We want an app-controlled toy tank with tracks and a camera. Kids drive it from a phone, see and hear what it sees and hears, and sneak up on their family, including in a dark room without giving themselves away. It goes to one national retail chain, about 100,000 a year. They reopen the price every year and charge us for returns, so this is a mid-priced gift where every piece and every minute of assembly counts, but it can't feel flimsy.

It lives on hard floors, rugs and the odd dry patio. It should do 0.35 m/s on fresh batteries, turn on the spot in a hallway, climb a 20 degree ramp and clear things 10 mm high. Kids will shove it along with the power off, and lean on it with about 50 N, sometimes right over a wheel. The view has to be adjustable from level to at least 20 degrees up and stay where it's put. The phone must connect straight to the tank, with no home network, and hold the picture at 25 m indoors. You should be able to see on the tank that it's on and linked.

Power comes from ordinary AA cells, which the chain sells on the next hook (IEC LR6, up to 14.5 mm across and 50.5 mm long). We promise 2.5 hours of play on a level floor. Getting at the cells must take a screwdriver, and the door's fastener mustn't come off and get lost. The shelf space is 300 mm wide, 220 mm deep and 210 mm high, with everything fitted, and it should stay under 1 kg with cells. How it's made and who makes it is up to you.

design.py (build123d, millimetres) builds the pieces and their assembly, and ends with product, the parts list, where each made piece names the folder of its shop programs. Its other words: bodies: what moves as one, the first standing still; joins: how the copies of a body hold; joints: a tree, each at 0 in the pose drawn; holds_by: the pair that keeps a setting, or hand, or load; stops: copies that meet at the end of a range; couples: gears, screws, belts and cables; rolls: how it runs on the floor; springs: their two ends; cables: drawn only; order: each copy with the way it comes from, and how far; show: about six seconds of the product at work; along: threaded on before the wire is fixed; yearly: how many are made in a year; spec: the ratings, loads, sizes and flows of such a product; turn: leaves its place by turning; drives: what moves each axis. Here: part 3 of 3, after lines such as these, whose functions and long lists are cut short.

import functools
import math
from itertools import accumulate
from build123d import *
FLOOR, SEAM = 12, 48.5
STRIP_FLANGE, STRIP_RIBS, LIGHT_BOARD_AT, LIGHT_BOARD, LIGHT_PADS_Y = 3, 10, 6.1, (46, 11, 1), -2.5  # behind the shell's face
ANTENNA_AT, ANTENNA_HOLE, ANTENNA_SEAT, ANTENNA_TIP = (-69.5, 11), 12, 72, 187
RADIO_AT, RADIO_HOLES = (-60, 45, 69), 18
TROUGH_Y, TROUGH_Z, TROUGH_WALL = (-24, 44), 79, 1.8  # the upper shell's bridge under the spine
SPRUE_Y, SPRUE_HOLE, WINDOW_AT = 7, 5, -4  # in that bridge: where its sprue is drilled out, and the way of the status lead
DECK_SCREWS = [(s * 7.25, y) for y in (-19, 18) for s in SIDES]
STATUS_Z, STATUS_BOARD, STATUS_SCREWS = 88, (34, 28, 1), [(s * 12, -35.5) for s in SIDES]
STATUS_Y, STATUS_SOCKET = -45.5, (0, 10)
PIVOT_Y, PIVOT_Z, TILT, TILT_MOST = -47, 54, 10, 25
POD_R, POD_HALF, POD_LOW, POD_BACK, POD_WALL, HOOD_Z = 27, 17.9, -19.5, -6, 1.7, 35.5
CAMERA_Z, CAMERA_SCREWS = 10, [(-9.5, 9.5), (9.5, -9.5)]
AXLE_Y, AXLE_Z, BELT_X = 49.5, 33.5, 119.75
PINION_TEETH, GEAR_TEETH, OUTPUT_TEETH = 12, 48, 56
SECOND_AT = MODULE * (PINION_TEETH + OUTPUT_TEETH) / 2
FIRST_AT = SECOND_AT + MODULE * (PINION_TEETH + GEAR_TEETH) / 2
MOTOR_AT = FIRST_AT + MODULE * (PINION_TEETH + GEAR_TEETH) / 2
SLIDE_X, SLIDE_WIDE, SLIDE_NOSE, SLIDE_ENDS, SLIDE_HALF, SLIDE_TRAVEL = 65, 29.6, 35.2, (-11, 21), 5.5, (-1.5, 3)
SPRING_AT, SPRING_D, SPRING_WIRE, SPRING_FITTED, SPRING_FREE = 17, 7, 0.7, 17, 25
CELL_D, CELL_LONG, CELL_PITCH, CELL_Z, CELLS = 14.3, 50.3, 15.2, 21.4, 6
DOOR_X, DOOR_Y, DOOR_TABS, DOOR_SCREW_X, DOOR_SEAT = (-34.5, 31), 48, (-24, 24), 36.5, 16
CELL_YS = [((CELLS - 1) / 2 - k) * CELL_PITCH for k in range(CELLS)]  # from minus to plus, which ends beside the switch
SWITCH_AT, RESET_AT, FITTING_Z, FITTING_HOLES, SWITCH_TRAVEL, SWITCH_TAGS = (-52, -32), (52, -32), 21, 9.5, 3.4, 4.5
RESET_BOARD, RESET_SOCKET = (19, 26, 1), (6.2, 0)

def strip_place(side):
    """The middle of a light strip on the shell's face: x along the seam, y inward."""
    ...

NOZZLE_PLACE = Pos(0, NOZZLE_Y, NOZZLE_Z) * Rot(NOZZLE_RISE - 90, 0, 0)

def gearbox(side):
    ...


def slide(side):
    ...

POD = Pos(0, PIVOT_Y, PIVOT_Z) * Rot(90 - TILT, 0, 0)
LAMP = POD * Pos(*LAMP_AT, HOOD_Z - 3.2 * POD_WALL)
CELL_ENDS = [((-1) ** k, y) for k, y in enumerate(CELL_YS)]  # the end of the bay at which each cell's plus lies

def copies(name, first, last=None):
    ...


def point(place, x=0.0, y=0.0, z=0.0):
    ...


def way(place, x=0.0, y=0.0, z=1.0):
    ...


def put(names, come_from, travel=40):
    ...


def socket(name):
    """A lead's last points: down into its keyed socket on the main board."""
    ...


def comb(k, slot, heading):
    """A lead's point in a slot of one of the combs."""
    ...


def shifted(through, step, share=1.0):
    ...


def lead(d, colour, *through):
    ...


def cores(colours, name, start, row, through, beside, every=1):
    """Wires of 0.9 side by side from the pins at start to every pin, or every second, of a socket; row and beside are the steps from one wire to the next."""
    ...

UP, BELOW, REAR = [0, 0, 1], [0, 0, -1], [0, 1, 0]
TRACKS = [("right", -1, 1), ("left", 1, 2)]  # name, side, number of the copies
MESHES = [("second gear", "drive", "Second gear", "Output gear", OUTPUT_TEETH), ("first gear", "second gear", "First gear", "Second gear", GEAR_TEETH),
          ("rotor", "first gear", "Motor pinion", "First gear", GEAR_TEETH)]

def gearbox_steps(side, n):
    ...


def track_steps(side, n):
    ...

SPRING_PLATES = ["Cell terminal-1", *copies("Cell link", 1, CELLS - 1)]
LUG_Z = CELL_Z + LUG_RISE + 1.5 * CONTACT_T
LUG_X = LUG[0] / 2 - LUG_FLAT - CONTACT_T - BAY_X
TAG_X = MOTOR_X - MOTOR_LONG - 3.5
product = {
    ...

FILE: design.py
    "joints": [
        *(joint for name, side, n in TRACKS for joint in (
            *({"name": f"{name} {what}", "type": "hinge", "on": "hull", "moves": f"{name} {body}", "at": point(gearbox(side), x, 0, 10), "axis": [1, 0, 0]}
              for what, body, x in (("drive", "drive wheel", 0), ("second gear", "second gear", SECOND_AT), ("first gear", "first gear", FIRST_AT), ("rotor", "rotor", MOTOR_AT))),
            {"name": f"{name} slide", "type": "slide", "on": "hull", "moves": f"{name} slide", "at": point(slide(side), 0, 0, SPRING_AT), "axis": REAR, "range": list(SLIDE_TRAVEL)},
            {"name": f"{name} idler", "type": "hinge", "on": f"{name} slide", "moves": f"{name} idler wheel", "at": point(slide(side), 0, 0, SPRING_AT), "axis": [1, 0, 0]})),
        {"name": "camera tilt", "type": "hinge", "on": "hull", "moves": "camera pod", "at": point(POD), "axis": [-1, 0, 0], "range": [-TILT, TILT_MOST - TILT],
         "holds_by": ["Friction ring-1", "Spine-1"]},
        {"name": "power switch", "type": "slide", "on": "hull", "moves": "switch slider", "at": [*SWITCH_AT, FITTING_Z], "axis": REAR, "range": [0, SWITCH_TRAVEL]},
    ],
    "stops": [
        *({"joint": f"{name} slide", "at": end, "between": [f"Idler slide-{n}", "Lower shell-1"]} for name, _, n in TRACKS for end in SLIDE_TRAVEL),
        {"joint": "camera tilt", "at": -TILT, "between": ["Pod front-1", "Spine-1"]},
        {"joint": "camera tilt", "at": TILT_MOST - TILT, "between": ["Pod back-1", "Spine-1"]},
        *({"joint": "power switch", "at": end, "between": ["Switch slider-1", "Switch case-1"]} for end in (0, SWITCH_TRAVEL)),
    ],
    "couples": [
        *({"follows": f"{name} {follows}", "drive": f"{name} {drive}", "ratio": -teeth / PINION_TEETH, "between": [f"{pinion}-{n}", f"{gear}-{n}"]}
          for name, _, n in TRACKS for follows, drive, pinion, gear, teeth in MESHES),
        *({"follows": f"{name} idler", "drive": f"{name} drive", "between": [f"Wheel drum-{n + 2}", f"Wheel drum-{n}"], "belt": f"Belt-{n}"} for name, _, n in TRACKS),
    ],
    # 74.7 to 1 in three stages of 90% each, behind 0.8 ohm of fuse, shunt and bridge: 0.4 m/s. The tracks slip at 0.114 N m; a stalled motor is switched off.
    "drives": [{"joint": f"{name} drive", "by": [f"Motor can-{n}", f"Motor rotor-{n}"], "rated": 0.12, "peak": 0.44, "speed": 690, "brake": False} for name, _, n in TRACKS],
    # It runs on the belts' ribs, 0.5 outside these rims; each side has its own motor, and it steers by their difference
    "rolls": {"along": [0, -1, 0], "wheels": [[f"{name} {joint}", f"Wheel disc-{n + later}"] for name, _, n in TRACKS for joint, later in (("drive", 0), ("idler", 2))], "driven_by": "right drive"},
    "springs": [{"copy": f"Idler spring-{n}", "from": [f"{name} slide", point(slide(side), SLIDE_ENDS[1], 0, SPRING_AT)],
                 "to": ["hull", point(slide(side), SLIDE_ENDS[1] + SPRING_FITTED, 0, SPRING_AT)]} for name, side, n in TRACKS],

    # Supply: six AA cells, 9 V, 0.95 A at rated torque and 2.6 A as both motors start; plus runs through the slide switch, which stops all, to J1,
    # a 1.5 A resettable fuse and a MOSFET that blocks reversed cells. A suppressor diode holds the rail to 12 V when the tank is pushed.
    # 9 V: two MOSFET H-bridges (3.6 A each) by J2 and J3 to the motors; they brake by shorting them, and are off until the processor runs. No encoders:
    # each bridge has a 0.1 ohm shunt, by which the processor cuts a stall after 0.3 s, and a resettable fuse that holds 0.4 A and trips by 0.8 A.
    # 5 V, 2 A step-down: camera by J6 (80 mA), infrared lamp by J7 (50 mA), front lights by J4 and J5 (20 mA each), and the 3.3 V regulator.
    # 3.3 V, 1 A linear: processor and memory (150 mA), radio by J9 (200 mA), status LEDs, microphone and its amplifier by J8, reset button and serial port by J10.
    # 1.2 V, 100 mA: the processor's core, from its own regulator.
    # The processor switches the front lights and the status LEDs, and puts them all out in the sneaking mode.
    # The leads from the upper half pass its combs or its window and lie in loops over the main board, so that it can be lifted 80 and unplugged.
    "cables": [
        lead(1.3, "red", ["hull", [LUG_X, CELL_YS[-1], LUG_Z], [-1, 0, 0.4]], ["hull", [-45, -40, 41], [-1, 0, 0.2]],
             ["hull", [SWITCH_AT[0], SWITCH_AT[1] - SWITCH_TAGS, FITTING_Z + 10.5], BELOW]),
        lead(1.3, "red", ["hull", [SWITCH_AT[0], SWITCH_AT[1] + SWITCH_TAGS, FITTING_Z + 10.5], UP], ["hull", [-54, -12, 54], REAR], ["hull", [-46, 28, 58], [0.5, 1, 0]],
             *shifted(socket("battery"), [0, 1.25, 0])),
        lead(1.3, "black", ["hull", [LUG_X, CELL_YS[0], LUG_Z], [-1, 0, 0.2]], ["hull", [-46, 36, 46], UP], *shifted(socket("battery"), [0, -1.25, 0])),
        *(lead(1.2, colour, ["hull", [side * TAG_X, AXLE_Y - MOTOR_AT, AXLE_Z + k * 8.25], [0, 1, 0.3]], ["hull", [side * (TAG_X + k), 14, 49 + k], [-side * 0.2, 0.5, 1]],
               *shifted(socket(f"{name} motor"), [0, k, 0])) for name, side, _ in TRACKS for k, colour in ((1, "red"), (-1, "blue"))),
        *(core for name, side, _ in TRACKS for core in cores(
            ("black", "orange"), f"{name} light", ["hull", point(strip_place(side), 0, LIGHT_BOARD_AT + LIGHT_BOARD[2], LIGHT_PADS_Y), REAR], way(strip_place(side), 3.6, 0, 0),
            [["hull", [side * 62, -62, 49], [-side * 0.4, 1, 0.2]], ["hull", [side * 42, -36, 58], [-side, 1, 0]]], [0.8, 0, 0.8])),
        lead(2.4, "black", ["camera pod", point(POD, -1.4, 0, CAMERA_Z - 4), way(POD, z=-1)], ["camera pod", point(POD, -1.4, 0, POD_BACK - 4), way(POD, z=-1)],
             ["hull", [-3, -25, 60], [0, 1, 1]], comb(0, 0, 1), ["hull", [-3, 16, 69], REAR], ["hull", [-8, 25, 63], [-0.6, 0, -1]], ["hull", [-11, 14, 58], [0, -1, 0]],
             ["hull", [-10, -14, 60], [0, -1, 0]], *socket("camera")),  # USB, four cores
        *cores(("black", "red"), "lamp", ["camera pod", point(LAMP, z=-8), way(POD, z=-1)], [2.5, 0, 0],
               [["camera pod", point(POD, 4, 16.5, 10), way(POD, -0.3, 0, -1)], ["camera pod", point(POD, 1.8, 7, 1.5), way(POD, 0, -1, -0.5)],
                ["camera pod", point(POD, 1.8, 1, POD_BACK - 4), way(POD, z=-1)], ["hull", [2, -25, 60], [0, 1, 1]], comb(0, 1, 1), ["hull", [2, 26, 64], BELOW],
                ["hull", [2, -16, 59], [0, -1, 0]]], [0.9, 0, 0], every=2),
        *cores(("red", "green", "white", "black"), "status", ["hull", [0, STATUS_Y + STATUS_SOCKET[1], STATUS_Z + 3], REAR], [1.5, 0, 0],
               [["hull", [0, DECK_SCREWS[0][1], 85.5], [0, 1, -0.2]], ["hull", [0, WINDOW_AT, TROUGH_Z - 1], [0, 0.5, -1]], ["hull", [9, 10, 70], [0.2, 1, -0.1]],
                ["hull", [13, 32, 64], BELOW], ["hull", [13, -12, 60], [0, -1, 0]]], [1, 0, 0]),
        lead(2.4, "black", ["hull", [RADIO_AT[0] + 12, RADIO_AT[1], RADIO_AT[2] - 5], BELOW], ["hull", [-32, 56, 58], [1, 0.2, 0.2]], comb(1, 0, -1), ["hull", [-16, -12, 68], [0, -1, 0]],
             ["hull", [-25, -27, 66], [-1, 0, -0.2]], ["hull", [-33, -16, 62], [0, 1, -0.3]], *socket("radio")),  # USB, four cores
        lead(1.1, "grey", ["hull", [RADIO_AT[0] - 12, RADIO_AT[1] - 6, RADIO_AT[2] - 2.4], [0, -1, -0.3]], ["hull", [-71, 20, 56], [0, -1, -0.2]], ["hull", [*ANTENNA_AT, ANTENNA_SEAT - 10], UP]),  # coax
        *cores(("red", "yellow", "green", "white", "black"), "reset", ["hull", [RESET_AT[0] + RESET_SOCKET[0], RESET_AT[1], FITTING_Z + RESET_BOARD[2]], UP], [0, -1.5, 0],
               [["hull", [54, -26, 50], [-0.4, 0.4, 1]], ["hull", [42, -12, 59], [-1, 0.5, 0]]], [0, -1.1, 0]),
    ],
    "order": [
        *(step for _, side, n in TRACKS for step in gearbox_steps(side, n)),
        *({"group": f"contact {k + 1}", "steps": [{"put": [plate]}, put(f"Cell spring-{k + 1}", [CELL_ENDS[k][0], 0, 0])]} for k, plate in enumerate(SPRING_PLATES)),
        {"group": "pod", "steps": [
            {"put": ["Pod front-1"]}, put("Reflector-1", way(POD, z=-1)), put("Infrared lamp-1", way(POD, z=-1)), put(["Camera module-1", "Lens glass-1"], way(POD, z=-1)),
            put("Pod back-1", way(POD, z=-1)), put(copies("Case screw", 1, 2), way(POD, z=-1))]},
        *({"group": f"trunnion {n}", "steps": [{"put": [f"Trunnion-{n}"]}, put(f"Friction ring-{n}", [-side, 0, 0])]} for _, side, n in TRACKS),
        {"group": "spine", "steps": [
            {"put": ["Spine-1"]}, put("@pod", UP, 80),
            *(put(f"{piece}{n}", [side, 0, 0]) for piece in ("@trunnion ", "Trunnion screw-") for _, side, n in TRACKS)]},
        {"group": "status", "steps": [{"put": ["Status board-1"]}, put("Microphone-1", UP)]},
        {"group": "deck", "steps": [
            {"put": ["Spine deck-1"]}, put("Nozzle-1", way(NOZZLE_PLACE)), put("Screw-9", way(NOZZLE_PLACE, z=-1), 15), put("Light guide-1", BELOW), put("@status", BELOW),
            put(copies("Small screw", 1, 2), BELOW)]},
        {"group": "top", "steps": [
            {"put": ["Upper shell-1"]}, put("@spine", UP, 90), put("@deck", UP, 60), put([*copies("Deck screw", 1, 4), *copies("Screw", 22, 23)], BELOW),
            put("Antenna socket-1", UP), put("Socket nut-1", BELOW), put("Radio module-1", BELOW), put(copies("Small screw", 3, 4), BELOW)]},
        {"put": ["Lower shell-1"]},
        put("Door insert-1", BELOW),
        *(put(f"@contact {k + 1}", BELOW) for k in range(CELLS)), put("Cell terminal-2", BELOW),
        put(["Switch case-1", "Switch slider-1"], UP, 60), put("Reset board-1", UP, 60), put(copies("Small screw", 5, 8), UP, 60),
        *(put(f"@{unit} {n}", UP, 60) for unit in ("gearbox", "idler") for n in (1, 2)),
        put(copies("Slide cover", 1, 2), UP), put("Main board-1", UP), put(copies("Screw", 10, 21), UP),
        put([*copies("Light strip", 1, 2), *copies("Light board", 1, 2)], UP),
        put("@top", UP, 60), put(copies("Screw", 1, 8), BELOW, 70),
        *(step for _, side, n in TRACKS for step in track_steps(side, n)),
        put("Antenna-1", UP), put(copies("Cell", 1, CELLS), BELOW),
        {"put": ["Battery door-1"], "turn": {"at": [DOOR_X[0], 0, FLOOR], "axis": REAR, "angle": 32}, "from": [0.74, 0, -0.67], "travel": 30},
        put("Door screw-1", BELOW),
    ],
    "show": [
        {"light": True, "seconds": 0.3},
        {"move": {"right drive": 360, "left drive": 360}, "seconds": 2},
        {"move": {"camera tilt": TILT_MOST - TILT}, "seconds": 0.8},
        {"move": {"camera tilt": -TILT}, "seconds": 1},
        {"move": {"right drive": 0, "left drive": 0, "camera tilt": 0}, "seconds": 2},
    ],
    "spec": {
        "size": [265, 191, 187],
        "grams": 900,
        "volts": 9, "watts": 7, "run_hours": 2.5,  # the watts are for hard play, 8.5 with both tracks slipping; the hours for play on a level floor, at about 4 W
    },
}
